We are a start-up that disinfects markets, schoolyards and station forecourts, and our first customers are waiting to try it on their own sites.
We need a tracked disinfection spraying robot that an operator drives from elsewhere.

1. Build 20 robots a year. The maker is a small sheet-metal and machine shop. It can get at most one simple mould made for the whole machine, and two fitters assemble everything by hand.
2. Carry 15 litres of liquid and spray for at least 15 minutes per fill. The mist must reach 0.5 m or more to both sides, and its direction must be adjustable by hand.
3. Withstand watery disinfectant: up to 0.5 % hypochlorite, 3 % peroxide or 0.2 % peracetic acid, flushed out after use.
4. Drive at 3 km/h or faster on paving, gravel and wet grass, and turn on the spot. Climb 20 % ramps, hold still on them, and cross sills 30 mm high.
5. Measure at most 720 mm wide, 1,100 mm long and 1,600 mm high, antennas included, and weigh at most 90 kg with the tank empty. It travels in a van.
6. Work for two hours on one charge, driving and spraying.
7. Run outdoors in rain (IP44), from 0 to 45 °C.
8. Connect over 5G. The operator sees the ground just ahead, and can look ahead, sideways and behind from at least 1 m up.
9. A bystander must be able to stop all driving and spraying with one hand. A robot without power must still be pushed or towed away.
10. People will lean on it: 200 N sideways at a height of 900 mm must neither bend nor tip it.
11. Tracks and nozzles wear, and must be changed with hand tools.

The designer's answer:

**What the tracks have to push**

I budget 70 kg dry at the start. The pieces add up to about 80 kg, so I size the drive for 95 kg with a full tank, or 932 N. A 20 % ramp takes 183 N, and I allow a tenth of the weight, 93 N, for rolling on grass. That is 138 N per track.

Turning on the spot asks for more. With 560 mm of track on the ground and a friction of 0.7, the scrubbing moment is 0.7 × 932 × 0.56 / 4 = 91 N m. Over tracks 480 mm apart, that is 190 N each, or 237 N with rolling.

The track's 40 mm pitch and a 16-tooth sprocket give a pitch radius of 102 mm. A geared motor of 27 N m at 100 rpm then pulls 265 N at 3.8 km/h. Its 55 N m peak gives 540 N, which covers a turn on the ramp (about 330 N) for a short time.

A worm gearbox would hold the ramp by itself, but nobody could push a dead robot. I take a right-angle gearbox of 30:1 that turns backwards, with a spring-applied brake of 2 N m on the motor. Both brakes hold 2 × 2 × 30 / 0.102 = 1,180 N. One knob on the rear wall opens them through two cables, and its switch keeps the drives dead meanwhile.

**Keeping a track on, and getting it off**

The sprocket sits at the rear, so forward pull stays in the lower run and spares the idler. A front sprocket would lead it round the idler all the time. Braking still loads the idler with up to 2 × 590 = 1,180 N. The spring presses with 26 N/mm × 51 mm, about 1,300 N, so at that setting the idler stays put and recoils only from stones. After 12 mm of wear only about 1,000 N is left, and the spring must be reset.

A bolted idler would be simpler, but it would have neither recoil nor slack for a change. Mine slides 12 mm forward for wear and 32 mm back. The backward travel frees 64 mm of track, and the guide lugs need about 53 to cross the idler's rim. A nut on the spring's rod draws it back, so a spanner and hex keys do the job.

The sprocket overhangs its two 6204 bearings, which are 32 mm apart. At peak torque the track draws on it with 1,300 + 540 = 1,840 N, and the outer bearing carries 1,840 × 74 / 32 = 4,250 N. The stainless shaft is weakest where its 16.9 mm hexagon begins. There, bending is about 85 MPa and torsion 60 MPa, or 135 MPa combined, a little over half of what 303 yields at. Notch and reversed bending are left out, so its fatigue must still be worked out.

**A dry box under a wet machine**

Pack, drivers, computer and router go into a hull of 3 mm 5052 sheet, welded all round, with its only lid at the top. A side hatch would be handier, but it would put a gasket in the splash from the tracks. The lid closes on foam with fourteen screws, and spacers stop the foam at two thirds of its thickness. Fifteen leads plug into sealed sockets in the lid, and the hoses stay outside.

The upper body is a welded frame on four legs. Pegs seat it in the side plates and eight bolts hold it. It lifts off whole once the bolts are out and plugs and three hoses are pulled.

The side plates are 8 mm 6061, because they carry axles, drive, bumper and legs. The outer plates need only 4 mm.

**Fifteen litres, to both sides**

A fan would throw mist further. At 200 W it would raise the average load from 300 to 500 W, and the 768 Wh pack would last 1.5 hours. For 0.5 m, pressure should be enough: a diaphragm pump feeds one hollow-cone nozzle a side, 0.4 L/min each at 3 bar. The tank lasts 15 / 0.8 = 19 minutes.

Each nozzle sits on a pod at the end of a bent stainless tube. The pod turns 45° each way and a split clamp locks it. The hose runs inside the tube and meets the valve on the swivel's axis, so aiming doesn't bend it. A tube across the hood ties both arms together.

The one mould goes to the tank. Welded aluminium would suffer from hypochlorite, and a tank of welded HDPE sheet would have seams right above the hull. Rotational moulding gives one seamless HDPE piece, with 4 mm walls and three openings cut afterwards. The tank stands behind the mast, and the 7 kg pack lies low at the front to balance part of its weight.

**Eyes above the crowd**

The mast is 60 × 3 mm square tube. Someone who leans on it with 200 N at 900 mm puts 97 N m on its foot, which is 8 MPa. The head pans 170° each way and tilts from 45° down to 90° up, on strain wave servos. The head weighs roughly 1.1 kg, about 110 mm from the tilt axis, so it needs 1.2 N m of the 2 N m rated. The pan servo is larger for its 16 mm bore: a 10 mm plug passes beside a 4 mm lead, so both leads come ready-made.

A second camera in the nose shows the ground ahead, with two ultrasonic rangers above it. The 5G antenna stands in a radome of PVC drain pipe and stock fittings, which needs no tooling.

That radome is in the way when the head looks back. It hides ground up to 30° off straight back, and a child could stand there unseen while the robot backs up. So a camera like the nose's looks out of the deck's stern, 80 mm off the middle on the radome's side. It is 120° wide and sees 60° to that side, so a child standing in the radome's shadow is in its picture from about 0.15 m behind the tail onward. Its lead plugs into the lid behind the tank valve's hatch.

The stop button stands behind the mast at 880 mm. By wire alone it opens the drive contactor and the relay for pump, valves and head servos, disables the drivers and lets the brakes fall in.

**Making twenty**

Sheet parts are laser-cut and folded, and frame tubes are sawn and welded. Bearing seats are turned or milled, and those of each drive and of the pan axis in one set-up. Nose, sensor bar, mast cover, head and pods have bosses and slanted faces that sheet can't give, so they are printed in nylon powder. Wheels are turned from acetal. Tracks, motors, servos, pump, valves and all electrical units but the control board are bought.

The fitters weld and coat first. Then they fit side plates, drives, bumper and running gear, wire the hull and close it. The upper body is built aside and lowered on. Wings go on last, over the plugs.

**Check against the brief**

- Tooling: met, with the tank's mould only. Whether two fitters manage 20 a year is to be tested on the first robots.
- Volume: met, as the tank holds about 17 litres. Spray time: met, 19 minutes from 15 litres. Aiming by hand: met, 45° each way. Mist reach: to be tested, with a coarser nozzle if it falls short.
- Disinfectant: wetted parts are polyethylene, polypropylene, EPDM and ceramic. Drift also lands on nylon, acetal and metal, some of it bare, so the outside must be rinsed. To be tested.
- Speed, turning, ramp and holding: met on paving by the figures above. Grip on gravel and wet grass is to be tested. The corner rollers leave an approach angle of 16°, against 11° for the ramp.
- Sills: met. The track plates clear 40 mm and the hull 70 mm.
- Size: met, at 650 mm over the bumper, or about 660 mm when the head lays its antennas out sideways, 999 mm long, and 1,414 mm with the antennas at their highest.
- Mass: met at about 80 kg by estimate, to be weighed. It misses my own budget by 10 kg.
- Two hours: driving takes about 150 W. Pump, valves, lights, electronics and brakes draw 6 A at 25.6 V, or 154 W, when all are on. That makes about 300 W, or 600 of 768 Wh. The head's servos can add 60 Wh. Met by calculation on level ground in mild weather, with 108 Wh left for ramps and turns. Near 0 °C, to be tested: the pack must still give 86 % by its maker's curve, or be larger.
- Rain: to be tested. Heat: about 100 W leaves through 1 m² of metal at some 10 K, so the pack sits near 55 °C on the hottest day. That is a weak spot, to be tested. The sun isn't in that sum yet; with it, the pack must be checked against its limits for use and charging.
- 5G: met, by the bought router.
- View: met from the mast ahead and sideways; how near the cameras in nose and stern show the ground is to be tested. The nose's looks out level, and must be tipped down if it misses the ground just ahead. The upper lens is 1,157 mm up when level and 1,041 mm at 45° down. The axis stops 10° short of straight back on either side, so the upper camera needs a picture well over 20° wide, which isn't specified yet. The radome hides some of the ground behind on the right from the head. The stern's camera shows a child standing there from about 0.15 m behind the tail onward, but the ground itself only from farther off, as it looks out level from 383 mm up. Nearer the tail a child can stay unseen, so a ranger must be added there.
- Stop: met. Pushing without power: possible, with the force to be tested.
- Leaning: the mast holds, at 8 MPa against at least 55 for welded 6063. Tipping takes 80 × 9.81 × 0.3 = 235 N m, and the push gives 180, so tipping is met. How the 3 mm deck round the mast's foot takes the push is to be worked out before release, then tested: the foot ends 4.5 mm short of the cross tubes. The head itself is no handhold: 100 N at its top puts 18 N m on a tilt gear with a 4.8 N m peak. That stays open until the tilt drive gets a slipping clutch.
- Wear parts: met. Nozzles unscrew from outside. The price of the sealed hull is that pack and electronics are reached only in the workshop.

design.py (build123d, millimetres) builds the pieces and their assembly, and ends with product, the parts list, where each made piece names the folder of its shop programs. Part 1 of 5:

FILE: design.py
"""Tracked disinfection spraying robot. It faces -y; right is +x; the mast stands on the origin."""

from functools import cache
from math import atan2, cos, degrees, pi, radians, sin, tan

from build123d import *


SIDES = (1, -1)
UP, DOWN, AHEAD, BEHIND = (0, 0, 1), (0, 0, -1), (0, -1, 0), (0, 1, 0)

# Sheet, threads and bearings
SHEET, SHEET_BEND = 3, 4
THIN, THIN_BEND = 2, 2
PLATE = 8
SHELL = 3  # wall of printed covers
SHIM = 1  # the room a side with which frame and bumper go between the side plates; slotted shims fill it
PITCH = {3: 0.5, 4: 0.7, 5: 0.8, 6: 1, 8: 1.25, 10: 1.5}
CLEAR = {3: 3.4, 4: 4.5, 5: 5.5, 6: 6.6, 8: 9, 10: 11}
CLINCH = {4: (5.4, 7.9, 2), 5: (6.4, 8.7, 2), 8: (10.5, 12.7, 5.5)}  # hole, body, height
BLIND_NUT = (6.1, 7.1, 11.2)  # barrel, thread and length of the closed M5 nut
END_THREAD, LEAD_D, WELD_VENT = 18, 14, 60  # depth of the M8 in bars and axles, hole for a lead with its M8 plug, vent's distance from a tube's end
GRIP = 0.08  # of ribs and knurls on what is pushed into a plain hole
PILOT = {2.9: 2.3, 4.2: 3.3}  # holes for tapping screws
DRIVE_BEARING, WHEEL_BEARING, HEAD_BEARING, PAN_BEARING = (20, 47, 14), (15, 35, 11), (25, 37, 7), (30, 42, 7)  # 6204, 6202, 6805, 6806

# Tracks
TRACK_X, TRACK_WIDTH = 240, 120
TRACK_PITCH, TRACK_LINKS, TEETH = 40, 44, 16
CARCASS, CLEAT, LUG = 8, 12, 16
PITCH_R = TRACK_PITCH * TEETH / (2 * pi)
WHEEL_R = PITCH_R - CARCASS / 2
AXLE_Z = PITCH_R + CARCASS / 2 + CLEAT
WHEELBASE = TRACK_PITCH * (TRACK_LINKS - TEETH) / 2
IDLER_Y = -230
DRIVE_Y = IDLER_Y + WHEELBASE

# Hull
HULL_X, HULL_FRONT, HULL_REAR, HULL_BOTTOM, HULL_TOP = 160, -300, 420, 70, 250
GLACIS, STERN, RIM = 55, 35, 32
WALL_X, FLOOR_Z, RIM_Z = HULL_X - SHEET, HULL_BOTTOM + SHEET, HULL_TOP - SHEET
GASKET, LID_SPACER = 6, (5.3, 10, 4)  # closed-cell foam, and the spacers in its holes that stop it at two thirds
LID_Z = HULL_TOP + LID_SPACER[2]
LID_TOP = LID_Z + SHEET
RIM_HOLE = 19
SIDE_RIM_SCREWS = range(-240, 361, 150)
END_RIM_SCREWS = [(s * 65, y) for s in SIDES for y in (HULL_FRONT + RIM_HOLE, HULL_REAR - RIM_HOLE)]
LID_SCREWS = [(s * (HULL_X - RIM_HOLE), y) for s in SIDES for y in SIDE_RIM_SCREWS] + END_RIM_SCREWS
HULL_BOLTS = [(-265, 200), (-170, 90), (385, 200)]
ISOLATOR, CHARGE_SOCKET, VENT = (-36, 143), (36, 143), (36, 210)  # x, z on the rear wall
BREAKERS, BREAKER_NECK, BREAKER = [(-80, 210), (80, 210)], 12, (15, 30, 32)  # control and charging, on the rear wall
MAIN_BREAKER_AT, MAIN_BREAKER, MAIN_TERMINAL = (-22, 210), (50, 20, 42), 14
RELEASE_AT, RELEASE_NECK, RELEASE_DEPTH, RELEASE_STROKE, RELEASE_WIRES = (0, 122), 16, 30, 8, 3.5  # the knob on the rear wall that opens both brakes by hand
HANDLE, HANDLE_D = (476, 178), 20  # y, z of the bar by which the tail is lifted or towed

# Running gear
INNER_X = HULL_X + PLATE
SPAN = 2 * (TRACK_X - INNER_X)
OUTER_X, OUTER_PLATE = INNER_X + SPAN, 4
ROAD_WHEEL_D, ROAD_WHEEL_WIDTH, ROAD_WHEEL_WAIST, ROAD_WHEEL_GAP = 80, 104, 42, 58
ROAD_AXLES = [(IDLER_Y + k * WHEELBASE / 4, CLEAT + CARCASS + ROAD_WHEEL_D / 2) for k in (1, 2, 3)]
SPACER_D, SPACER = 20, 19.8
IDLER_RIM, IDLER_HUB, IDLER_HOLES, IDLER_HOLE_R, IDLER_HOLE = 22, 44, 8, 64, 36
WHEEL_SEAT = WHEEL_BEARING[1] - 0.2  # acetal outgrows the ring by 0.09 at 45 C, and 0.07 of grip stays at the worst
SLIDE_PIN, SLIDE_PLAY, SLIDE_RANGE = 12, 0.5, (-12, 32)  # forward it takes up 24 of the track's length, backward it gives 64 of slack
AXLE_FLOAT, AXLE_HEAD, AXLE_NECK, AXLE_THREAD, AXLE_WASHER = 0.4, 7, 10, 12, (6.6, 22, 2)
AXLE_END = SPAN / 2 + OUTER_PLATE + AXLE_FLOAT
KEEPER, KEYHOLE_AHEAD, KEEPER_SCREW_R, KEEPER_ANGLES = 5, 28, 54, (180, 40, -40)  # the keeper's screws are reached through the idler's holes
IDLER_RING = (15.1, 21, 2)
YOKE, YOKE_HALF, YOKE_REACH, YOKE_HEIGHT, YOKE_EYE = 6, IDLER_HUB / 2 + IDLER_RING[2] + 0.7, 108, 30, 15.25
CLIP_Z, CLIP, CLIP_GROOVE = YOKE_HALF + YOKE + 0.5, 1.3, 12
BAR, GUIDE, GUIDE_LENGTH, GUIDE_X = 20, 20, 260, 42
TENSION_BAR, TENSION_WEB = (90, AXLE_Z), 44  # the bar that the spring bears on, and the web between the plates' windows that carries it
WEB_FRONT, WEB_REAR = TENSION_BAR[0] - TENSION_WEB / 2, TENSION_BAR[0] + TENSION_WEB / 2
GUIDE_Y, GUIDE_SPAN, GUIDE_SINK = IDLER_Y + WHEELBASE / 2, 180, 16
GUIDE_Z = AXLE_Z + WHEEL_R - GUIDE - 0.2
CROSS_BARS = [TENSION_BAR] + [(GUIDE_Y + s * GUIDE_SPAN / 2, GUIDE_Z - BAR / 2) for s in SIDES]
SPRING_WIRE, SPRING_D, SPRING_COILS, SPRING_FITTED, SPRING_FREE, SPRING_SEAT, SEAT_BORE = 7.5, 54, 12.5, 165, 216, 4, 10.5  # 26 N/mm, 1300 N: over twice the 590 N that a brake holds
SEAT_LENGTH = 16
ROD_LENGTH, DRAW_NUT_GAP = 290, 2 - SLIDE_RANGE[0]  # the nut on the rod's tail starts with the spring free, and draws the idler back to change the track
ROD_NOSE, YOKE_NUT = 6.5, 5  # the rod's end and its thin nut inside the yoke
SPRING_REAR = TENSION_BAR[0] - BAR / 2 - SPRING_SEAT
SPRING_FRONT = SPRING_REAR - SPRING_FITTED

# Track drive; stations are distances from the robot's middle plane
SPIGOT_D, SEAT_CHAMFER, CARRIER_PCD, CARRIER_FLANGE, CARRIER_END = 60, 0.8, 82, 10, 214
SPIGOT_START, CIRCLIP_X, ORING_X, SEAL_X = 153, 157, 164, 207
DRIVE_BEARINGS, ORING_GROOVE, CIRCLIP_GROOVE = (159, 191), (57, 2.8), (49.5, 1.85)  # grooves: diameter, width
SHAFT_START, SHAFT_THREAD, COLLAR_SCREW_X, KEY_X, KEY_LENGTH, KEY, KEY_DEPTH = 65, 23, 71, 115, 50, 6, 3.5
HEXAGON, SHAFT_HEXAGON, HUB_START, HUB_PILOT, HUB_FLANGE_D, HUB_FLANGE, SPROCKET_PCD = 17, 16.9, 217, 36, 80, 10, 60
SPROCKET, TOOTH, TOOTH_ROOT, TOOTH_TIP = 15, 13, 19, 9
SPROCKET_X = TRACK_X - SPROCKET / 2
HUB_END = SPROCKET_X + SPROCKET
MOTOR_DEPTH, BRAKE_PIVOT, BRAKE_ARM, CABLE_STOP = 41, 158, (58, 20), 124  # the brake's hand lever and its cable's stop lie this far ahead of the shaft; its arm reaches inward and down

# Battery and electrics
BATTERY, BATTERY_Y, BATTERY_STUD_X = (195, 170, 160), -155, 114
BATTERY_PLAY = 1.5
BATTERY_ROOM, BATTERY_REACH, HOLD_DOWN = BATTERY[0] / 2 + BATTERY_PLAY, BATTERY_STUD_X + 11, (40, 4, 6)  # the strap's width, inside radius and holes
PAD, PAD_SQUEEZE = 6, 2
DRIVER_AT, DRIVER_STUDS = (108, 15), 122
CONTACTOR_Y, CONTACTOR_STUDS, FUSE_Y, FUSE_STUDS = 45, 68, -28, 108
CONTACTOR_POLE, CONTACTOR_TOP, FUSE_TAB = 12, 56, 1
TRAY_Z, TRAY_X, TRAY_FRONT, TRAY_REAR = 168, 124, 82, 372
TRAY_TOP = TRAY_Z + THIN
PILLARS = [(64, 92), (-64, 92), (4, 240), (4, 352)]
UNITS = {"converter": (80, 165, 60, 75, 26), "computer": (-64, 303, 104, 100, 38), "router": (68, 303, 96, 100, 28)}  # x, y and sizes
SOCKETS = {"converter": (-20, 0, 20), "computer": (-40, -20, 0, 20, 40), "router": (-36, -12, 12, 36)}
SOCKET_IN, SOCKET_HEIGHT = 10, 2
UNIT_SCREWS = [(x, y + s * (length / 2 + 7)) for x, y, _, length, _ in UNITS.values() for s in SIDES]
BOARD, BOARD_AT, STANDOFF = (150, 120, 1.6), (-40, 165), 10
BOARD_HOLES = [(x * (BOARD[0] / 2 - 5), y * (BOARD[1] / 2 - 5)) for x in SIDES for y in SIDES]
POWER_PLUGS = {name: (13 * (k - 4.5), -40) for k, name in enumerate(("supply", "converter", "left light", "right light", "stop", "contactor", "brakes", "left valve", "right valve", "pump"))}
SIGNAL_PLUGS = {name: (16 * (k - 3.5), 51) for k, name in enumerate(("float", "computer", "left driver", "right driver", "left ranger", "right ranger", "pan", "tilt"))}
PRECHARGE_PLUG = (66, 30)
FLOOR_STUDS = {
    "battery": [(s * BATTERY_STUD_X, BATTERY_Y) for s in SIDES],
    "driver": [(s * DRIVER_AT[0], DRIVER_AT[1] + e * DRIVER_STUDS / 2) for s in SIDES for e in SIDES],
    "contactor": [(s * CONTACTOR_STUDS / 2, CONTACTOR_Y) for s in SIDES],
    "fuse": [(s * FUSE_STUDS / 2, FUSE_Y) for s in SIDES],
    "pillar": PILLARS,
}
ENTRY_X, ENTRY_Y, ENTRY_PITCH, ENTRY_NECK, ENTRY_HEIGHT, PLUG_HEIGHT = 108, -60, 30, (16, 10), 14, 34
ENTRY_LEADS = {  # side, place and diameter of each lead that plugs into the lid: one row behind each wing, and the rear camera's behind the hatch
    "left light": (-1, 0, 5), "left ranger": (-1, 1, 4), "left valve": (-1, 2, 5), "driving camera": (-1, 3, 4), "pan": (-1, 4, 4), "head camera": (-1, 5, 5), "float": (-1, 6, 4),
    "right light": (1, 0, 5), "right ranger": (1, 1, 4), "right valve": (1, 2, 5), "stop": (1, 3, 6), "tilt": (1, 4, 4), "antenna": (1, 5, 7), "pump": (1, 6, 6),
    "rear camera": (-1, 13, 4),
}
ENTRIES = {name: (side * ENTRY_X, ENTRY_Y + place * ENTRY_PITCH) for name, (side, place, _) in ENTRY_LEADS.items()}

# Bumper, rollers and mudguards
BUMPER_WIDTH, BUMPER_D, BUMPER_WALL, BUMPER_BEND, BUMPER_END = 650, 34, 2, 51, 51
BUMPER_Y, BUMPER_Z = -490, 140
BUMPER_X = (BUMPER_WIDTH - BUMPER_D) / 2
BUMPER_BOLTS = [(-355, 137), (-322, 137)]
CORNER_TOP = BUMPER_Z - BUMPER_D / 2
CORNER_Z = CORNER_TOP - PLATE
ROLLER_AT, ROLLER_D, ROLLER_WIDTH, ROLLER_BORE, ROLLER_BUSH, BUSH_BORE = (278, BUMPER_Y + 29), 90, 34, 12, 37.5, 8.2
POST_AT, POST_D = (183, -402), 22
GUARD_Z, GUARD_X, GUARD_FRONT, GUARD_REAR, GUARD_LIP = 260, 305, -414, -272, 14

# Upper frame and deck
TUBE, TUBE_WALL, TUBE_CORNER = 25, 2, 2
FRAME_X, FRAME_FRONT, FRAME_REAR = HULL_X - SHIM - TUBE / 2, -310, HULL_REAR + 7  # the rear legs clear the hull's weld beads, also on a frame that is 2.5 short
DECK_Z = 405
DECK_TOP, RAIL_Z = DECK_Z + SHEET, DECK_Z - TUBE / 2
FRONT_LEG_Y, REAR_LEG_Y = FRAME_FRONT - TUBE / 2, FRAME_REAR + TUBE / 2
FRONT_FOOT, REAR_FOOT, LIGHT_POST_TOP = 224, 184, 440
LEG_BOLTS, LEG_PEG, LEG_CORE, PEG_D, PEG_NOTCH = (16, 48), 68, (-4, 78), 10, 15  # from a leg's foot; the pegs lie in notches of the side plates
FEET = [(FRONT_LEG_Y, FRONT_FOOT), (REAR_LEG_Y, REAR_FOOT)]
CROSS_MEMBERS = (-285, -72, 72, 345)
BULKHEAD_Y = FRAME_FRONT - SHEET
DECK_KNEE, DECK_WIDEST = (200, -245), (240, 130)
SKIRT_X, SKIRT_FRONT, DECK_REAR, SKIRT_BOTTOM = 188, 138, FRAME_REAR + TUBE + 9, 262
LIGHT_HOLE, HOOD_HOLE, FLOAT_HOLE = (176, -262), (0, -150), (0, 372)
REAR_CAMERA = (80, 383)  # x, z in the deck's stern: above the vents, on the radome's side
WING_FLANGE, WING_BEVEL, WING_SKIRT, WING_SCREWS = 26, 18, 100, (-160, -55, 55, 160)

# Nose and lights
NOSE_X, NOSE_FACE, NOSE_BOTTOM, NOSE_CREASE, NOSE_TOP = 134, -360, 157, 430, 527
CHEEK_X, CHEEK_SWEEP, CHEEK_LEAN, CHIN_KNEE, CHIN_TIP = 82, 25, 28, 251, 168
SPINE_X, SPINE_Y, SPINE_TOP, SPINE_SLOPE = 48, -395, 400, 15
DRIVING_CAMERA_Z, RECESS_DEPTH = 372, 14
NOSE_SCREWS, CHIN_SCREW, NOSE_FLOOR, CHIN_BOSS = [(s * x, z) for s in SIDES for x, z in ((90, 288), (70, 380))], (0, 178), 6, 54
STRIP_WIDTH, STRIP_SCREWS, STRIP_TOP_SCREW = 56, [(9, 208), (34, 255), (34, 400)], (6, 42)
NOSE_LABEL, LABEL, LABEL_LEAN = (92, 146), 3, 23
LIGHT, LIGHT_LUG, LIGHT_PIVOT, LIGHT_RISE = (80, 45, 62), 22, (-352, 458), 43
INSERT_FLANGE = 3
GROMMET, HARNESS_GROMMET, CAMERA_LEAD_Z = 16, 30, 330  # holes for leads and hoses, which an M12 plug passes

# Hood and sensor bar
HOOD_TOP, HOOD_X, HOOD_FRONT, HOOD_REAR, HOOD_SHOULDER, HOOD_LIP = 627, 114, -130, 75, 540, -262
HOOD_FOOT_X, HOOD_SCREWS = 179, [(s * 170, y) for s in SIDES for y in (-200, 40)]
HOOD_SLOPE = degrees(atan2(HOOD_TOP - NOSE_TOP, HOOD_FRONT - HOOD_LIP))
LEAD_HOLE, STOP_HOLE = (-160, 490), (-60, 490)  # y, z in the hood's sides
BAR_FACE, BAR_TOP, EYE_TOP, EYE_X, EYE_WIDTH, RANGER_Z, RANGER_D = -258, 582, 598, 72, 36, 572, 24
BAR_SCREWS = [(s * 35, -115) for s in SIDES]
BAR_LUGS, BAR_LUG = [(s * 43, -50) for s in SIDES], 16  # on the slope above the bar

# Mast
MAST, MAST_WALL, MAST_CORNER, MAST_TOP = 60, 3, 4, 920
MAST_FOOT, MAST_BOLTS, MAST_HOLE = 110, [(x * 40, y * 40) for x in SIDES for y in SIDES], 30
MAST_Z = DECK_TOP + PLATE
COVER_X, COVER_REAR, LEDGE_Z, BOX_X, BOX_FRONT, BOX_BOTTOM, BOX_TOP = 44, 46, 718, 48, -68, 734, 850
COVER_SCREWS, MAST_LABEL, MAST_LABEL_Z = (650, 702), (76, 90), 800
MAST_LABEL_SCREWS = [(x * 32, z * 39) for x in SIDES for z in SIDES]
CONSOLE_X, CONSOLE_REAR, STOP_BUTTON, STOP_LEAD_Z = 44, 104, (0, 74), 750  # the stop button stands on the box's tail, behind the mast

# Pan and tilt
PAN_POSE, TILT_POSE, PAN_RANGE, TILT_UP, TILT_DOWN = -25, 12, 170, 90, 45
PAN_BLOCK, PAN_CORNER, BAND_Z, BAND_TOP, PLUG_LENGTH = 84, 10, 988, 1010, 25
PAN_SCREWS = [(x * 33, y * 33) for x in SIDES for y in SIDES]
SERVO_ROOM, SERVO_PCD, SERVO_PILOT, OUTPUT_PCD, LIP, LIP_D = 58, 49, 2, 18.5, 2, 33
PAN_ROOM, PAN_SERVO_PCD, SPINDLE_PCD, SPINDLE_BORE, PAN_LIP_D, PAN_SEAT = 78, 69, 24, 18, 38, PAN_BEARING[1] - 0.02
SERVO_D, SERVO_LENGTH, SERVO_BORE, SERVO_PLUG = 42, 48, 6.2, 8  # of the size 8 strain wave actuator that tilts
PAN_SERVO_D, PAN_SERVO_LENGTH, PAN_BORE = 62, 54, 16  # of the size 14 that pans: its bore passes the plug of either lead beside the other lead
PAN_SEAL, TILT_SEAL = (5, 5.5, 7), (4, 4.7, 6)  # section's height, body's width and fitted width of V-rings V-45A and V-28A
END_PLAY = 0.5  # each servo's own bearing holds its axis endwise; pilots and shoulders stand this far off the bearings' rings
PAN_SPIGOT, HEAD_SEAT, PIN_HOLE = 5, HEAD_BEARING[1] - 0.02, 4.98  # press seats for 6805 bearings and ISO 2338 pins
PLUG, PAN_CHAMFER, SERVO_DEPTH, CABLE_WAY, PAN_SINK = MAST - 2 * MAST_WALL - 0.5, 8, 60, 38, 5
PAN_THREAD, SERVO_THREAD, CAP_THREAD = 10, 7, 8  # depths
PAN_SERVO_Z = BAND_Z - PAN_SPIGOT
SPINDLE_Z = PAN_SERVO_Z + SERVO_PILOT
SPINDLE_HEAD, SPINDLE_TOP, SPINDLE_RECESS, RECESS_Z, SHOULDER_D, SPINDLE_SHOULDER = 45, 1029, 31, 1014, 28, 33
TURRET_Z, TURRET_WIDTH, TURRET_D, TURRET_SCREW_Z, TURRET_SCREW_Y, LEAD_EXIT_Z, TILT_Z = BAND_TOP + PAN_SEAL[2], 72, 72, 1023, 31.5, 1039, 1085
PAN_STOP, TILT_STOP_R, STOP_PIN, STOP_PIN_DEPTH = (15, -30), 24, 5, 7
CAP_SPIGOT, CAP_FLANGE, CAP_PCD = 6, 5, 65
CAP_X = TURRET_WIDTH / 2 - CAP_SPIGOT
HUB_X, CRADLE_X = CAP_X + SERVO_PILOT, TURRET_WIDTH / 2 + CAP_FLANGE + TILT_SEAL[2]

# Head; sizes count from the tilt axis
HEAD_X, HEAD_FRONT, HEAD_REAR, HEAD_BOTTOM, HEAD_BROW, HEAD_TOP, HEAD_FACE = 60, -120, 70, 45, 148, 178, 6
FACE_GASKET, FACE_GAP, FACE_STOP = 3, 2, 5.4  # closed-cell foam, and the stops round the screws that leave it two thirds
HEAD_SCREWS = [(x * 16, y) for x in SIDES for y in (-50, 44)]
FACE_SCREWS = [(x * 51, z) for x in SIDES for z in (62, 124)]
LENS_Z, LENS_D, LENS_SCREWS = 72, 38, [(17, 17), (-17, -17)]
LAMP_Z, LAMP_LEDS, LAMP_SCREWS = 120, [(x, z) for x in (-27, -9, 9, 27) for z in (-9, 9)], (-38, 38)
LED_D, FACE_STOPS = 13, FACE_SCREWS + [(x, LENS_Z + z) for x, z in LENS_SCREWS] + [(x, LAMP_Z) for x in LAMP_SCREWS]
BEACON_AT, WHIP_AT, HEAD_LEAD, TRIM_SCREWS = (35, 84), (48, 118), (-30, 72), [(-98, 111), (-19, 140)]
HEAD_SOCKET, HEAD_PLUG = (10, 10), (10, 32)  # neck and height of the M8 socket in the head's back, and its plug's diameter and length

# Spray pods and their arms
POD_AT, POD_SPLAY, POD_RISE, POD_RANGE = (193, -168, 703), 19, 9, 45
POD_X, POD_Y, POD_FLAT, POD_LENGTH, POD_TAPER, POD_CAP = 47, 59, 27, 205, 0.52, 4
POD_SCREWS = [(x * 22, y * 49) for x in SIDES for y in SIDES]
NOZZLE_Z, NOZZLE_SEAT, VALVE_SEAT, VALVE_INLET, POD_LEAD_Z = 182, 30, 14, 106, 10
VALVE_FOOT, VALVE_SHELF, VALVE_SCREWS = 17, 6, [(s * 8, 163) for s in SIDES]  # the valve stands on a shelf of the pod's cap
PIPE_STUD, EXTENSION_D = 10, 20  # G1/4 studs of the nozzle and of the extension that leads it through the shell
CLAMP_SCREW, CLAMP_EAR, STOP_SCREW_Z, STOP_SLOT = (19, -9.5), 9, 28, 6
ARM_D, ARM_WALL, ARM_BEND, ARM_Z, ARM_START, ARM_LEAD, ARM_INSIDE = 20, 2, 35, 505, 100, 60, 46
ARM_FLANGE, ARM_FLANGE_D, ARM_PCD = 5, 56, 42
BRIDGE_X, BRIDGE_AT = NOSE_X - SHEET - PLATE, (26, 5)  # the tube that ties both arms together: its half length, and its place behind and above them
G_QUARTER, G_HALF = 13.16, 20.96  # G1/4 and G1/2 pipe threads

# Tank, pump and radome
TANK, TANK_Y, TANK_WALL, TANK_EDGE, HUMP, HUMP_X = (360, 180, 292), 230, 4, 14, 24, 64
TANK_RIBS = (90, 160)
FILLER_X, FILLER_HOLE, OUTLET_X, OUTLET_HOLE, FLOAT_Z, FLOAT_D = -130, 44, -100, 22, 48, 22
STRAP_X, STRAP_WIDTH, STRAP, CRADLE_BAR, CRADLE_PLAY = 42, 25, 1.5, (6, 30, 50), 1.5
BALL_Z, PORT_Z, OUTLET_BOSS = 338, 295, 20
PUMP_X, PUMP_FOOT, TEE_Z, RISER_X, HOSE_D, HOSE_BORE, HOSE_BEND = 50, 10, 270, 58, 8, 6, 30
PUMP_PORT, VALVE_PORT, STRAINER_PORT, PUSH_IN, STRAINER_X, STRAINER_EAR = 42, 23, 14, 13, -50, 26
PUMP_FEET = [(x * 38, y) for x in SIDES for y in (40, 115)]
RADOME_AT, RADOME_D, RADOME_WALL, RADOME_TOP, NECK_D, NECK_WALL = (135, 392), 110, 2.2, 862, 50, 3
RADOME_FLANGE, RADOME_PLUG, RADOME_PCD, RADOME_LEAD_Z, RADOME_DRAIN = 6, 14, 76, 610, (-38, 0, 5)
RADOME_SPIGOT = RADOME_D - 2 * RADOME_WALL - 1.2  # a pipe's wall may be 0.6 over
TUBE_SCREWS, TUBE_PILOT, ANTENNA_BASE, ANTENNA_LEAD = (75, 195, 315), 13, 30, 22  # angles and depth of the screws that hold the tube on its foot, and where the antenna's lead rises
NECK_BOTTOM, NECK_TOP, MOUTH_Z, MOUTH_REACH = 888, 1078, 1109, 52


def polar(r, angle):
    return r * cos(radians(angle)), r * sin(radians(angle))


def circle_of(d, count, first=0):
    return [polar(d / 2, first + k * 360 / count) for k in range(count)]


def at(x, y, z, way=UP, across=None):
    """A place whose own z points along way, and its own x along across."""
    return Plane((x, y, z), x_dir=across, z_dir=way).location


def sideways(side, x, y, z):
    """A place on that side whose own z points outward, and its own x to the rear."""
    return at(side * x, y, z, (side, 0, 0), BEHIND)


def pod_plane(side):
    out, back = polar(1, -POD_SPLAY), polar(1, 90 - POD_SPLAY)
    return Plane((side * POD_AT[0], *POD_AT[1:]), (side * out[0], out[1], 0), (side * back[0], back[1], tan(radians(POD_RISE))))


CARRIER_SCREWS = circle_of(CARRIER_PCD, 4, 45)
KEEPER_SCREWS = [(IDLER_Y + y, AXLE_Z + z) for y, z in (polar(KEEPER_SCREW_R, a) for a in KEEPER_ANGLES)]
SPROCKET_SCREWS, SPROCKET_HOLES, SPROCKET_HOLE = circle_of(SPROCKET_PCD, 6), circle_of(124, 6, 30), 42
SERVO_SCREWS, CAP_SCREWS, OUTPUT_SCREWS = circle_of(SERVO_PCD, 4, 45), circle_of(CAP_PCD, 4, 45), circle_of(OUTPUT_PCD, 3)
PAN_SERVO_SCREWS, SPINDLE_SCREWS = circle_of(PAN_SERVO_PCD, 4, 45), circle_of(SPINDLE_PCD, 3)
RADOME_SCREWS = [polar(RADOME_PCD / 2, a) for a in (0, 135, 225)]
ARM_ELBOW = pod_plane(1).from_local_coords((0, 0, -ARM_LEAD))
ARM_Y = ARM_ELBOW.Y
ARM_SCREWS = circle_of(ARM_PCD, 3, 30)
ARM_PATH = [Vector(ARM_START, ARM_Y, ARM_Z), Vector(ARM_ELBOW.X, ARM_Y, ARM_Z), ARM_ELBOW, pod_plane(1).from_local_coords((0, 0, ARM_INSIDE))]
BUMPER_PATH = [Vector(x * BUMPER_X, BUMPER_Y + y * (BUMPER_BEND + BUMPER_END), BUMPER_Z) for x, y in ((-1, 1), (-1, 0), (1, 0), (1, 1))]
TEE_STUD = (0, ARM_Y - 20)
LID_STUDS = [(PUMP_X + x, TANK_Y + y) for x, y in PUMP_FEET] + [TEE_STUD, (STRAINER_X - STRAINER_EAR, TANK_Y)]
WING_EDGE = Vector(*DECK_KNEE) - Vector(*DECK_WIDEST)
WING_PLANE = Plane((Vector(*DECK_KNEE) + Vector(*DECK_WIDEST)) / 2 + (0, 0, DECK_Z - THIN), WING_EDGE, UP)
WING_HOLES = [WING_PLANE.from_local_coords((x, -WING_FLANGE / 2 - 1)) for x in WING_SCREWS]
CHEEK_PLANE = Plane((CHEEK_X, NOSE_FACE, 0), polar(1, CHEEK_SWEEP), polar(1, CHEEK_SWEEP - 90))
LABEL_PLANE = Plane((0, -385, 422), (1, 0, 0), (0, *polar(1, 180 - LABEL_LEAN)))
SLOPE_PLANE = Plane((0, HOOD_FRONT, HOOD_TOP), (1, 0, 0), (0, *polar(1, 90 + HOOD_SLOPE)))
PAN = Rot(0, 0, PAN_POSE)
HEAD = PAN * Pos(0, 0, TILT_Z) * Rot(TILT_POSE, 0, 0)


# Features that many pieces share


def outline(corners):
    """A face through corners (x, y), or (x, y, radius); a negative radius is a chamfer."""
    spots, edges, ends = [Vector(*c[:2]) for c in corners], [], []
    for corner, before, here, after in zip(corners, spots[-1:] + spots, spots, spots[1:] + spots):
        r, a, b = corner[2] if len(corner) > 2 else 0, (before - here).normalized(), (after - here).normalized()
        half = radians(a.get_angle(b)) / 2
        back = r / tan(half) if r > 0 else -r
        ends.append((here + a * back, here + b * back))
        if r > 0:
            edges.append(Edge.make_three_point_arc(ends[-1][0], here + (a + b).normalized() * (r / sin(half) - r), ends[-1][1]))
        elif r < 0:
            edges.append(Edge.make_line(*ends[-1]))
    edges += [Edge.make_line(p[1], q[0]) for p, q in zip(ends, ends[1:] + ends) if (p[1] - q[0]).length > 1e-6]
    return Face(Wire(edges))


def rectangle(x0, x1, y0, y1, r=0):
    return [(x0, y0, r), (x1, y0, r), (x1, y1, r), (x0, y1, r)]


def both_halves(right):
    return list(right) + [(-c[0], *c[1:]) for c in reversed(right)]


def sized(spots, d):
    return [(x, y, d) for x, y in spots]


def flat(plane, thickness, corners, holes=(), windows=(), mode=Mode.ADD):
    """Extrudes an outline from a plane, less its holes (x, y, diameter) and windows (outlines)."""
    with BuildSketch(plane) as shape:
        add(outline(corners))
        for x, y, d in holes:
            with Locations((x, y)):
                Circle(d / 2, mode=Mode.SUBTRACT)
        for window in windows:
            add(outline(window), mode=Mode.SUBTRACT)
    extrude(shape.sketch, thickness, dir=plane.z_dir, mode=mode)


def slot(x0, x1, y0, y1):
    return rectangle(x0, x1, y0, y1, min(x1 - x0, y1 - y0) / 2)


def hinge_of(plane, a, b, angle, t, r):
    a, b = plane.from_local_coords(a), plane.from_local_coords(b)
    return a, b, Axis(a + plane.z_dir * (t + r if angle > 0 else -r), (b - a) * (1 if angle > 0 else -1))


def beyond_bend(plane, a, b, angle, t, r):
    """The plane of the flange that is bent up by angle on the left of the edge a to b; its origin is the middle of the flange's root."""
    a, b, axis = hinge_of(plane, a, b, angle, t, r)
    turn = lambda v: v.rotate(Axis((0, 0, 0), axis.direction), abs(angle))
    return Plane(axis.position + turn((a + b) / 2 - axis.position), b - a, turn(plane.z_dir))


def fold(plane, a, b, angle, t, r):
    """Adds that bend, and gives the flange's plane."""
    p, q, axis = hinge_of(plane, a, b, angle, t, r)
    revolve(Face(Wire.make_polygon([p, q, q + plane.z_dir * t, p + plane.z_dir * t])), axis, abs(angle))
    return beyond_bend(plane, a, b, angle, t, r)


def bent_section(path, t, r):
    """The section of a bent strip that lies on the left of path."""
    spots, near, far = [Vector(*p) for p in path], [], []
    lefts = [Vector(a.Y - b.Y, b.X - a.X).normalized() for a, b in zip(spots, spots[1:])]
    for here, m, n in zip(spots, lefts[:1] + lefts, lefts + lefts[-1:]):
        turn, across = m.cross(n).Z, here + (m + n) * (t / (1 + m.dot(n)))
        near.append((here.X, here.Y, 0 if m is n else r + t * (turn > 0)))
        far.append((across.X, across.Y, 0 if m is n else r + t * (turn < 0)))
    return near + far[::-1]


def turned(profile, place=Pos(), mode=Mode.ADD):
    """Revolves corners (radius, z) about the z of place."""
    revolve(place * Plane.XZ.location * outline(profile), Axis.Z.located(place), mode=mode)


def rod(place, d, z0, z1, mode=Mode.ADD):
    with Locations(place * Pos(0, 0, (z0 + z1) / 2)):
        Cylinder(d / 2, abs(z1 - z0), mode=mode)


def bore(place, d, z0, z1):
    rod(place, d, z0, z1, Mode.SUBTRACT)


def block(x0, x1, y0, y1, z0, z1, mode=Mode.ADD):
    with Locations(((x0 + x1) / 2, (y0 + y1) / 2, (z0 + z1) / 2)):
        Box(abs(x1 - x0), abs(y1 - y0), abs(z1 - z0), mode=mode)


def hexagon(place, flats, z0, z1, mode=Mode.ADD):
    flat(Plane(place).offset(z0), z1 - z0, circle_of(flats / cos(pi / 6), 6), mode=mode)


def drilled(place, d, depth):
    """A blind hole that ends in the drill's point."""
    turned([(0, 0), (d / 2, 0), (d / 2, -depth), (0, -depth - 0.3 * d)], place, Mode.SUBTRACT)


def tap_drill(d):
    return round(d - PITCH[d] + 0.01, 1)


def tapped(place, d, depth):
    """A blind thread, drilled three pitches deeper."""
    bore(place, d, -depth, 0)
    drilled(place, tap_drill(d), depth + 3 * PITCH[d])


def faceted(facets, inset=0, edge=0):
    """The convex body behind facets (point, outward normal) and their mirror images in x."""
    facets = facets + [((-p[0], p[1], p[2]), (-n[0], n[1], n[2])) for p, n in facets if n[0]]
    with BuildPart() as body:
        Box(3000, 3000, 3000)
        for point, normal in facets:
            split(bisect_by=Plane(point, z_dir=normal).offset(-inset), keep=Keep.BOTTOM)
        if edge:
            fillet(body.edges(), edge)
    return body.part


def piped(corners, radius, d, bore_d):
    """A tube along corners that are rounded by radius."""
    with BuildLine() as path:
        FilletPolyline(*corners, radius=radius)
    with BuildSketch(Plane(corners[0], z_dir=Vector(corners[1]) - Vector(corners[0]))) as ring:
        Circle(d / 2)
        Circle(bore_d / 2, mode=Mode.SUBTRACT)
    sweep(ring.sketch, path.wire())


def square_tube(size, wall, corner, length):
    h = size / 2
    flat(Plane.XY, length, rectangle(-h, h, -h, h, corner), windows=[rectangle(wall - h, h - wall, wall - h, h - wall, corner - wall)])


def other_hand(piece):
    with BuildPart() as part:
        add(piece.mirror(Plane.YZ))
    return part.part


# Hull


def hull_corners():
    return [(HULL_FRONT, RIM_Z), (HULL_FRONT, HULL_BOTTOM + GLACIS), (HULL_FRONT + GLACIS, HULL_BOTTOM),
            (HULL_REAR - STERN, HULL_BOTTOM), (HULL_REAR, HULL_BOTTOM + STERN), (HULL_REAR, RIM_Z)]


def make_hull_belly():
    with BuildPart() as part:
        flat(Plane.YZ.offset(-WALL_X), 2 * WALL_X, bent_section(hull_corners(), SHEET, SHEET_BEND))
        for x, y in sum(FLOOR_STUDS.values(), []):
            bore(Pos(x, y, HULL_BOTTOM), 5, 0, SHEET)
        for x, z, d in [(*ISOLATOR, 32.5), (*CHARGE_SOCKET, 22.5), (*VENT, 12.5), (*RELEASE_AT, RELEASE_NECK + 0.3), *sized(BREAKERS + [MAIN_BREAKER_AT], BREAKER_NECK + 0.3)]:
            bore(at(x, HULL_REAR, z, BEHIND), d, -SHEET, 0)
    return part.part


def make_hull_side():
    """Its own x is the robot's y, and its y the robot's z."""
    front, *bends, rear = hull_corners()
    holes = [(DRIVE_Y, AXLE_Z, SPIGOT_D + 1), *sized(HULL_BOLTS, CLINCH[8][0]), *sized(CROSS_BARS, CLEAR[8])]
    holes += [(DRIVE_Y + y, AXLE_Z + z, CLEAR[6]) for y, z in CARRIER_SCREWS]
    with BuildPart() as part:
        flat(Plane.XY, SHEET, [front, *sized(bends, SHEET + SHEET_BEND), rear], holes)
    return part.part


def make_hull_rim():
    """One closed frame, welded all round on top of the walls, so that the gasket's seat has no joint."""
    with BuildPart() as part:
        flat(Plane.XY, SHEET, rectangle(-HULL_X, HULL_X, HULL_FRONT, HULL_REAR), sized(LID_SCREWS, CLINCH[5][0]),
             [rectangle(RIM - HULL_X, HULL_X - RIM, HULL_FRONT + RIM, HULL_REAR - RIM, 4)])
    return part.part


def make_lid_gasket():
    with BuildPart() as part:
        flat(Plane.XY, GASKET, rectangle(6 - HULL_X, HULL_X - 6, HULL_FRONT + 6, HULL_REAR - 6, 8), sized(LID_SCREWS, LID_SPACER[1] + 1),
             [rectangle(RIM - HULL_X, HULL_X - RIM, HULL_FRONT + RIM, HULL_REAR - RIM, 4)])
    return part.part


def make_hull_lid():
    holes = sized(LID_SCREWS, CLEAR[5]) + sized(ENTRIES.values(), ENTRY_NECK[0] + 0.3) + sized(LID_STUDS, 5)
    with BuildPart() as part:
        flat(Plane.XY, SHEET, rectangle(1 - HULL_X, HULL_X - 1, HULL_FRONT + 1, HULL_REAR - 1, 6), holes)
    return part.part


def make_battery_tray():
    half, reach = BATTERY[1] / 2 + BATTERY_PLAY + THIN, BATTERY_REACH
    with BuildPart() as part:
        flat(Plane.YZ.offset(-reach), 2 * reach, bent_section([(-half, 22), (-half, 0), (half, 0), (half, 22)], THIN, THIN_BEND))
        for s in SIDES:
            bore(Pos(s * BATTERY_STUD_X, 0, 0), CLEAR[5], 0, THIN)
        flat(Plane.XY, THIN, rectangle(-75, 75, -62, 62, 12), mode=Mode.SUBTRACT)
    return part.part


def make_battery_strap():
    half, reach, top = BATTERY_ROOM, BATTERY_REACH, BATTERY[2] + PAD - PAD_SQUEEZE
    width, radius, hole = HOLD_DOWN
    with BuildPart() as part:
        flat(Plane.XZ.offset(-width / 2), width, bent_section([(-reach, 0), (-half, 0), (-half, top), (half, top), (half, 0), (reach, 0)], SHEET, radius))
        for s in SIDES:
            bore(Pos(s * BATTERY_STUD_X, 0, 0), hole, 0, SHEET)
    return part.part


def make_battery_pad():
    with BuildPart() as part:
        flat(Plane.XY, PAD, rectangle(-85, 85, -18, 18, 3))
    return part.part


def make_electronics_tray():
    section = bent_section([(-TRAY_X, 14), (-TRAY_X, 0), (TRAY_X, 0), (TRAY_X, 14)], THIN, THIN_BEND)
    standoffs = [(BOARD_AT[0] + x, BOARD_AT[1] + y) for x, y in BOARD_HOLES]
    with BuildPart() as part:
        flat(Plane.XZ.offset(-TRAY_REAR), TRAY_REAR - TRAY_FRONT, section)
        for x, y, d in sized(PILLARS, CLEAR[5]) + sized(UNIT_SCREWS, CLINCH[4][0]) + sized(standoffs, 4.2):
            bore(Pos(x, y, 0), d, 0, THIN)
        flat(Plane.XY, THIN, rectangle(BOARD_AT[0] - 58, BOARD_AT[0] + 58, BOARD_AT[1] - 48, BOARD_AT[1] + 48, 12), mode=Mode.SUBTRACT)
    return part.part


def make_control_board():
    with BuildPart() as part:
        flat(Plane.XY, BOARD[2], rectangle(-BOARD[0] / 2, BOARD[0] / 2, -BOARD[1] / 2, BOARD[1] / 2), sized(BOARD_HOLES, 3.2))
    return part.part


# Running gear; the plates' own x is the robot's y, and their y its z


def idler_slot(d):
    r = (d + SLIDE_PLAY) / 2
    return slot(IDLER_Y + SLIDE_RANGE[0] - d / 2, IDLER_Y + SLIDE_RANGE[1] + d / 2, AXLE_Z - r, AXLE_Z + r)


def mud_slots():
    return [slot(a + 20, b - 20, z - 7, z + 9) for (a, z), (b, _) in zip(ROAD_AXLES, ROAD_AXLES[1:])]


def peg_notch(y, foot, width):
    """An ear's top from rear to front, with the notch in which a leg's peg lies."""
    floor = foot + LEG_PEG - PEG_D / 2
    top, half = floor + PEG_NOTCH, width / 2
    return [(y + 20, top, 5), (y + half, top, -4), (y + half, floor, PEG_D / 2), (y - half, floor, PEG_D / 2), (y - half, top, -4), (y - 20, top, 5)]


def make_side_plate():
    """The front notch places the upper body; the rear one, and the slots under it, take up the welded frame's length."""
    corners = [(-372, 112, 10), (-290, 88, 40), (-120, 42, 40), (220, 42, 40), (380, 60, 40), (HANDLE[0] + 16, HANDLE[1] - 10, 20), (HANDLE[0] + 16, HANDLE[1] + 10, 14), (REAR_LEG_Y + 20, 222, 20),
               *peg_notch(*FEET[1], PEG_D + 5), (REAR_LEG_Y - 20, 222, 10), (FRONT_LEG_Y + 44, 222, 20), (FRONT_LEG_Y + 20, 250, 20),
               *peg_notch(*FEET[0], PEG_D + 0.5), (FRONT_LEG_Y - 20, 236, 40), (-372, 162, 20)]
    bolts = HULL_BOLTS + CROSS_BARS + ROAD_AXLES + BUMPER_BOLTS + [HANDLE] + [(FRONT_LEG_Y, FRONT_FOOT + z) for z in LEG_BOLTS]
    holes = [(DRIVE_Y, AXLE_Z, SPIGOT_D), *sized(bolts, CLEAR[8]), *sized(KEEPER_SCREWS, 5)] + [(DRIVE_Y + y, AXLE_Z + z, CLEAR[6]) for y, z in CARRIER_SCREWS]
    windows = [rectangle(-176, -62, 106, 202, 15), rectangle(-48, WEB_FRONT, 82, 162, 15), rectangle(WEB_REAR, 266, 84, 162, 15), rectangle(-20, 120, 174, 206, 15), rectangle(160, 365, 178, 208, 14),
               [(-246, 148, 10), (-212, 148, 10), (-190, 172, 10), (-190, 204, 12), (-246, 204, 12)], rectangle(-304, -260, 134, 182, 12), [(388, 98, 6), (460, 166, 6), (388, 166, 8)]]
    windows += [slot(REAR_LEG_Y - 6, REAR_LEG_Y + 6, REAR_FOOT + z - CLEAR[8] / 2, REAR_FOOT + z + CLEAR[8] / 2) for z in LEG_BOLTS]
    with BuildPart() as part:
        flat(Plane.XY, PLATE, corners, holes, [idler_slot(WHEEL_BEARING[0]), *mud_slots(), *windows])
        chamfer([e for e in part.edges().filter_by(GeomType.CIRCLE) if abs(e.radius - SPIGOT_D / 2) < 0.01 and e.is_closed], SEAT_CHAMFER)
    return part.part


def make_outer_plate():
    corners = [(-276, 88, 25), (-130, 40, 40), (230, 40, 40), (382, 78, 30), (382, 160, 30), (180, 203, 40), (-80, 203, 40), (-276, 150, 25)]
    windows = [idler_slot(SLIDE_PIN), *mud_slots(), rectangle(-170, -80, 88, 156, 20), rectangle(-64, WEB_FRONT, 88, 162, 20), rectangle(WEB_REAR, 176, 88, 162, 20), rectangle(192, 288, 88, 160, 20)]
    with BuildPart() as part:
        flat(Plane.XY, OUTER_PLATE, corners, [(DRIVE_Y, AXLE_Z, 44), *sized(CROSS_BARS + ROAD_AXLES, CLEAR[8])], windows)
    return part.part


def make_rear_handle():
    with BuildPart() as part:
        Cylinder(HANDLE_D / 2, 2 * HULL_X)
        for s in SIDES:
            tapped(at(0, 0, s * HULL_X, (0, 0, s)), 8, END_THREAD)
    return part.part


def make_cross_bar():
    """Along z; the middle hole guides the tension rod, and the threads beside it take the track guides."""
    with BuildPart() as part:
        Box(BAR, BAR, SPAN)
        bore(at(0, 0, 0, (1, 0, 0)), CLEAR[10], -BAR / 2, BAR / 2)
        for s in SIDES:
            bore(at(0, 0, s * GUIDE_X, BEHIND), 6, -BAR / 2, BAR / 2)
            tapped(at(0, 0, s * SPAN / 2, (0, 0, s)), 8, END_THREAD)
    return part.part


def make_track_guide():
    half, ramp = GUIDE_LENGTH / 2, GUIDE * tan(radians(45))
    with BuildPart() as part:
        flat(Plane.YZ.offset(-GUIDE / 2), GUIDE, [(-half, 0), (half, 0), (half - ramp, GUIDE), (ramp - half, GUIDE)])
        for s in SIDES:
            turned([(0, 0), (CLEAR[6] / 2, 0), (CLEAR[6] / 2, GUIDE - (GUIDE_SINK - CLEAR[6]) / 2), (GUIDE_SINK / 2, GUIDE), (0, GUIDE)], Pos(0, s * GUIDE_SPAN / 2, 0), Mode.SUBTRACT)
    return part.part


def wheel_bore(half):
    """Two bearing seats, from +z to -z; spacers or rings keep the bearings on their shoulders."""
    seat, floor = WHEEL_SEAT / 2, half - WHEEL_BEARING[2]
    return [(seat, half, -0.5), (seat, floor), (14.5, floor), (14.5, -floor), (seat, -floor), (seat, -half, -0.5)]


def make_road_wheel():
    r, half, waist, gap = ROAD_WHEEL_D / 2, ROAD_WHEEL_WIDTH / 2, ROAD_WHEEL_WAIST / 2, ROAD_WHEEL_GAP / 2
    with BuildPart() as part:
        turned([(r, -half, -2), (r, -gap), (waist, -gap), (waist, gap), (r, gap), (r, half, -2)] + wheel_bore(half))
    return part.part


def make_road_axle():
    r = WHEEL_BEARING[0] / 2 - 0.005
    with BuildPart() as part:
        turned([(0, -SPAN / 2), (r, -SPAN / 2, -0.5), (r, SPAN / 2, -0.5), (0, SPAN / 2)])
        for s in SIDES:
            tapped(at(0, 0, s * SPAN / 2, (0, 0, s)), 8, END_THREAD)
    return part.part


def make_wheel_spacer():
    with BuildPart() as part:
        turned([(7.6, 0), (SPACER_D / 2, 0, -0.3), (SPACER_D / 2, SPACER, -0.3), (7.6, SPACER)])
    return part.part


def make_idler():
    rim, half = IDLER_RIM / 2, IDLER_HUB / 2
    with BuildPart() as part:
        turned([(28, -half), (39, -rim), (WHEEL_R, -rim, -2), (WHEEL_R, rim, -2), (39, rim), (28, half)] + wheel_bore(half))
        with PolarLocations(IDLER_HOLE_R, IDLER_HOLES):
            Cylinder(IDLER_HOLE / 2, IDLER_RIM, mode=Mode.SUBTRACT)
    return part.part


def make_idler_axle():
    """Its ends slide in the plates' slots. The keeper holds it by the neck, and a washer ties the outer plate to its pin; the grooves take E-clips DIN 6799-12."""
    r, pin, shoulder = WHEEL_BEARING[0] / 2 - 0.005, SLIDE_PIN / 2, SPAN / 2 - AXLE_FLOAT
    groove = lambda d, z0, z1: [(r, z0), (d / 2, z0), (d / 2, z1), (r, z1)]
    head = [(0, -SPAN / 2 - AXLE_HEAD), (r, -SPAN / 2 - AXLE_HEAD, -0.5)] + groove(AXLE_NECK, -SPAN / 2 - AXLE_FLOAT, KEEPER - shoulder)
    clips = groove(CLIP_GROOVE, -CLIP_Z - CLIP - 0.05, -CLIP_Z) + groove(CLIP_GROOVE, CLIP_Z, CLIP_Z + CLIP + 0.05)
    with BuildPart() as part:
        turned(head + clips + [(r, shoulder, -0.5), (pin, shoulder), (pin, AXLE_END, -0.5), (0, AXLE_END)])
        tapped(Pos(0, 0, AXLE_END), 6, AXLE_THREAD)
    return part.part


def make_axle_keeper():
    """It leads the idler's side loads into the side plate. The axle's head passes only the keyhole, which lies beyond the slide's front stop."""
    front, rear, keyhole, half = KEEPER_SCREWS[0][0] - 10, KEEPER_SCREWS[1][0] + 9, IDLER_Y - KEYHOLE_AHEAD, AXLE_NECK / 2 + 0.7
    upper = [(rear, 44, 8), (rear - 20, 44, 8), (IDLER_Y, 24, 20), (IDLER_Y - 36, 24, 20), (front, 10, 8)]
    with BuildPart() as part:
        flat(Plane.XY, KEEPER, [(y, AXLE_Z + s * z, r) for s in SIDES for y, z, r in upper[::s]], [(keyhole, AXLE_Z, WHEEL_BEARING[0] + 1), *sized(KEEPER_SCREWS, CLEAR[5])],
             [slot(keyhole - half, IDLER_Y + SLIDE_RANGE[1] + half + 1, AXLE_Z - half, AXLE_Z + half)])
    return part.part


def make_idler_yoke():
    half, back, h = YOKE_HALF + YOKE, YOKE_REACH + YOKE, YOKE_HEIGHT / 2
    with BuildPart() as part:
        flat(Plane.XZ.offset(-h), YOKE_HEIGHT, bent_section([(-h, -half), (back, -half), (back, half), (-h, half)], YOKE, YOKE))
        bore(Pos(), YOKE_EYE, -half, half)
        bore(at(0, 0, 0, (1, 0, 0)), CLEAR[10], YOKE_REACH, back)
    return part.part


def make_spring_seat():
    flange, boss = SPRING_D / 2, SPRING_D / 2 - SPRING_WIRE - 0.5
    with BuildPart() as part:
        turned([(SEAT_BORE / 2, 0), (flange, 0, -0.5), (flange, SPRING_SEAT), (boss, SPRING_SEAT), (boss, SEAT_LENGTH, -1), (SEAT_BORE / 2, SEAT_LENGTH)])
    return part.part

def make_track_spring():
    with BuildPart() as part:
        turned(rectangle(SPRING_D / 2 - SPRING_WIRE, SPRING_D / 2, 0, SPRING_FITTED))
    return part.part


# Track drive; these pieces lie along z at their stations


def make_bearing_carrier():
    """Seats for two 6204 bearings, a circlip DIN 472-47, a 20 x 35 x 7 seal and a 57 x 2 O-ring."""
    spigot, seat, flange, shoulder = SPIGOT_D / 2 - 0.025, DRIVE_BEARING[1] / 2, INNER_X + CARRIER_FLANGE, DRIVE_BEARINGS[1] + DRIVE_BEARING[2]
    near, far, clip = ORING_X - ORING_GROOVE[1] / 2, ORING_X + ORING_GROOVE[1] / 2, CIRCLIP_X + CIRCLIP_GROOVE[1]
    outside = [(spigot, SPIGOT_START, -0.8), (spigot, near), (ORING_GROOVE[0] / 2, near), (ORING_GROOVE[0] / 2, far), (spigot, far), (spigot, INNER_X),
               (50, INNER_X, -0.5), (50, flange, -0.5), (31, flange, 2), (31, CARRIER_END, -1.5)]
    inside = [(17.5, CARRIER_END, -0.5), (17.5, SEAL_X), (20.5, SEAL_X), (20.5, shoulder), (seat, shoulder), (seat, clip),
              (CIRCLIP_GROOVE[0] / 2, clip), (CIRCLIP_GROOVE[0] / 2, CIRCLIP_X), (seat, CIRCLIP_X), (seat, SPIGOT_START, -0.5)]
    with BuildPart() as part:
        turned([(r, z - INNER_X, *more) for r, z, *more in outside + inside])
        for x, y in CARRIER_SCREWS:
            bore(Pos(x, y, 0), CLEAR[6], 0, CARRIER_FLANGE)
    return part.part


def make_drive_shaft():
    """Bearing seats k6, and a keyway DIN 6885 for the gearbox."""
    seat, collar, end = DRIVE_BEARING[0] / 2 + 0.005, DRIVE_BEARINGS[0] + DRIVE_BEARING[2], HUB_END - 0.5
    stations = [(0, SHAFT_START), (9.99, SHAFT_START, -1), (9.99, SPIGOT_START), (seat, SPIGOT_START + 1), (seat, collar), (12.5, collar),
                (12.5, DRIVE_BEARINGS[1]), (seat, DRIVE_BEARINGS[1]), (seat, end, -1), (0, end)]
    with BuildPart() as part:
        turned([(r, z - INNER_X, *more) for r, z, *more in stations])
        flat(Plane.XY.offset(HUB_START - INNER_X), end - HUB_START, rectangle(-12, 12, -12, 12), windows=[circle_of(SHAFT_HEXAGON / cos(pi / 6), 6)], mode=Mode.SUBTRACT)
        flat(Plane.YZ.offset(DRIVE_BEARING[0] / 2 - KEY_DEPTH), KEY, slot(-KEY / 2, KEY / 2, KEY_X - KEY_LENGTH / 2 - INNER_X, KEY_X + KEY_LENGTH / 2 - INNER_X), mode=Mode.SUBTRACT)
        tapped(Pos(0, 0, end - INNER_X), 8, SHAFT_THREAD)
    return part.part


def make_sprocket_hub():
    pilot, flange, start = HUB_PILOT / 2 - 0.03, HUB_FLANGE_D / 2, HUB_START - SPROCKET_X
    with BuildPart() as part:
        turned([(0, start), (pilot, start, -0.5), (pilot, -HUB_FLANGE), (flange, -HUB_FLANGE, -0.5), (flange, 0, -0.5), (pilot, 0), (pilot, SPROCKET, -0.8), (0, SPROCKET)])
        hexagon(Pos(), HEXAGON, start, SPROCKET, Mode.SUBTRACT)
        for x, y in SPROCKET_SCREWS:
            bore(Pos(x, y, 0), 6, -HUB_FLANGE, 0)
    return part.part


def make_sprocket():
    root = WHEEL_R - 3
    half = lambda r: TOOTH_TIP / 2 + (TOOTH_ROOT - TOOTH_TIP) / 2 * (WHEEL_R + TOOTH - r) / TOOTH
    with BuildPart() as part:
        with BuildSketch() as disc:
            Circle(WHEEL_R)
            with PolarLocations(0, TEETH):
                add(outline([(root, -half(root)), (WHEEL_R + TOOTH, -TOOTH_TIP / 2, 3), (WHEEL_R + TOOTH, TOOTH_TIP / 2, 3), (root, half(root))]))
            fillet([v for v in disc.vertices() if abs(Vector(v).length - WHEEL_R) < 0.01], 3.5)
            Circle(HUB_PILOT / 2, mode=Mode.SUBTRACT)
            with Locations(*SPROCKET_SCREWS):
                Circle(CLEAR[6] / 2, mode=Mode.SUBTRACT)
            with Locations(*SPROCKET_HOLES):
                Circle(SPROCKET_HOLE / 2, mode=Mode.SUBTRACT)
        extrude(amount=SPROCKET)
    return part.part


# Bumper and mudguards


def make_bumper_tube():
    with BuildPart() as part:
        piped([p - (0, BUMPER_Y, BUMPER_Z) for p in BUMPER_PATH], BUMPER_BEND, BUMPER_D, BUMPER_D - 2 * BUMPER_WALL)
    return part.part


def make_bumper_arm():
    corners = [(BUMPER_Y, BUMPER_Z - 12), (BUMPER_Y + 17, BUMPER_Z - 12), (BUMPER_Y + 25, CORNER_Z), (-304, CORNER_Z, 6), (-304, 160, 6), (-380, 160, 30), (-420, BUMPER_Z + 12, 30), (BUMPER_Y, BUMPER_Z + 12)]
    with BuildPart() as part:
        flat(Plane.XY, PLATE, corners, [(BUMPER_Y, BUMPER_Z, BUMPER_D), *sized(BUMPER_BOLTS, 8)], [slot(BUMPER_Y + 34, -378, 130, 143)])
    return part.part


def make_corner_plate():
    inner, rear = HULL_X - SHIM, BUMPER_Y + 63
    corners = [(inner, BUMPER_Y - 5), (BUMPER_X + 5, BUMPER_Y - 5, BUMPER_BEND + 5), (BUMPER_X + 5, rear, 6), (218, rear, 10), (200, -386, 6), (inner, -386)]
    with BuildPart() as part:
        flat(Plane.XY, PLATE, corners, [(*ROLLER_AT, 8), (*POST_AT, CLEAR[8])], [rectangle(174, 256, BUMPER_Y + 21, rear - 12, 8)])
    return part.part


def make_roller_bush():
    r = ROLLER_BORE / 2 - 0.15
    with BuildPart() as part:
        turned([(BUSH_BORE / 2, 0), (10, 0, -0.3), (10, 2.5), (r, 2.5), (r, ROLLER_BUSH, -0.5), (BUSH_BORE / 2, ROLLER_BUSH)])
    return part.part


def make_guard_post():
    length = GUARD_Z - CORNER_TOP
    with BuildPart() as part:
        turned([(0, 0), (POST_D / 2, 0, -0.5), (POST_D / 2, length, -0.5), (0, length)])
        tapped(at(0, 0, 0, DOWN), 8, END_THREAD)
        tapped(Pos(0, 0, length), 8, END_THREAD)
    return part.part


@cache
def make_right_mudguard():
    top, inner, front = Plane.XY.offset(GUARD_Z), INNER_X + SHEET + SHEET_BEND, GUARD_FRONT + SHEET + SHEET_BEND
    tab, depth = 22, GUARD_Z - SHEET_BEND - FRONT_FOOT - LEG_BOLTS[0]
    corners = [(inner - 8, front - 7, 3), (inner + 24, front - 7, 3), (inner + 24, front + 3, 1.5), (inner + 27, front + 3, 1.5), (inner + 27, front), (GUARD_X, front), (GUARD_X, GUARD_REAR, 8),
               (inner + 4, GUARD_REAR, 4), (inner + 4, FRONT_LEG_Y + tab), (inner, FRONT_LEG_Y + tab), (inner, FRONT_LEG_Y - tab), (inner + 4, FRONT_LEG_Y - tab, 1.5),
               (inner + 4, FRONT_LEG_Y - tab - 3, 1.5), (inner - 8, FRONT_LEG_Y - tab - 3, 3)]
    half = (GUARD_X - inner - 27) / 2
    with BuildPart() as part:
        flat(top, SHEET, corners, [(*POST_AT, CLEAR[8])], [slot(210, 290, y - 3, y + 3) for y in (-384, -354, -324, -294)])
        lip = fold(top, (GUARD_X, front), (inner + 27, front), -90, SHEET, SHEET_BEND)
        flat(lip, SHEET, [(-half, 0), (half, 0), (half, GUARD_LIP, 4), (-half, GUARD_LIP, 4)])
        ear = fold(top, (inner, FRONT_LEG_Y - tab), (inner, FRONT_LEG_Y + tab), -90, SHEET, SHEET_BEND)
        flat(ear, SHEET, [(-tab, 0), (tab, 0), (tab, depth + 14, 6), (-tab, depth + 14, 6)], [(0, depth, CLEAR[8])])
    return part.part


def make_left_mudguard():
    return other_hand(make_right_mudguard())


# Upper frame and body


def frame_leg(length):
    with BuildPart() as part:
        square_tube(TUBE, TUBE_WALL, TUBE_CORNER, length)
        for z in LEG_BOLTS:
            bore(at(0, 0, z, (1, 0, 0)), CLEAR[8], 0, TUBE / 2)
        bore(at(0, 0, LEG_PEG, (1, 0, 0)), CLEAR[6], 0, TUBE / 2)
    return part.part


def make_leg_core():
    """It lies in a leg's foot and takes its bolts and its peg, which so clamp one wall and don't crush the tube."""
    with BuildPart() as part:
        block(-BAR / 2, BAR / 2, -BAR / 2, BAR / 2, *LEG_CORE)
        for z in LEG_BOLTS:
            bore(at(0, 0, z, (1, 0, 0)), 8, -BAR / 2, BAR / 2)
        bore(at(0, 0, LEG_PEG, (1, 0, 0)), 6, -BAR / 2, BAR / 2)
    return part.part


def make_front_leg():
    """It rises past the deck as the light's post."""
    return frame_leg(LIGHT_POST_TOP - FRONT_FOOT)


def make_rear_leg():
    return frame_leg(DECK_Z - REAR_FOOT)


def make_frame_rail():
    with BuildPart() as part:
        square_tube(TUBE, TUBE_WALL, TUBE_CORNER, FRAME_REAR - FRAME_FRONT)
        bore(at(0, 0, WELD_VENT, BEHIND), 4, 0, TUBE / 2)
    return part.part


def make_cross_member():
    with BuildPart() as part:
        square_tube(TUBE, TUBE_WALL, TUBE_CORNER, 2 * FRAME_X - TUBE)
        bore(at(0, 0, WELD_VENT, BEHIND), 4, 0, TUBE / 2)
    return part.part


def make_cradle_bar():
    with BuildPart() as part:
        Box(*CRADLE_BAR)
    return part.part
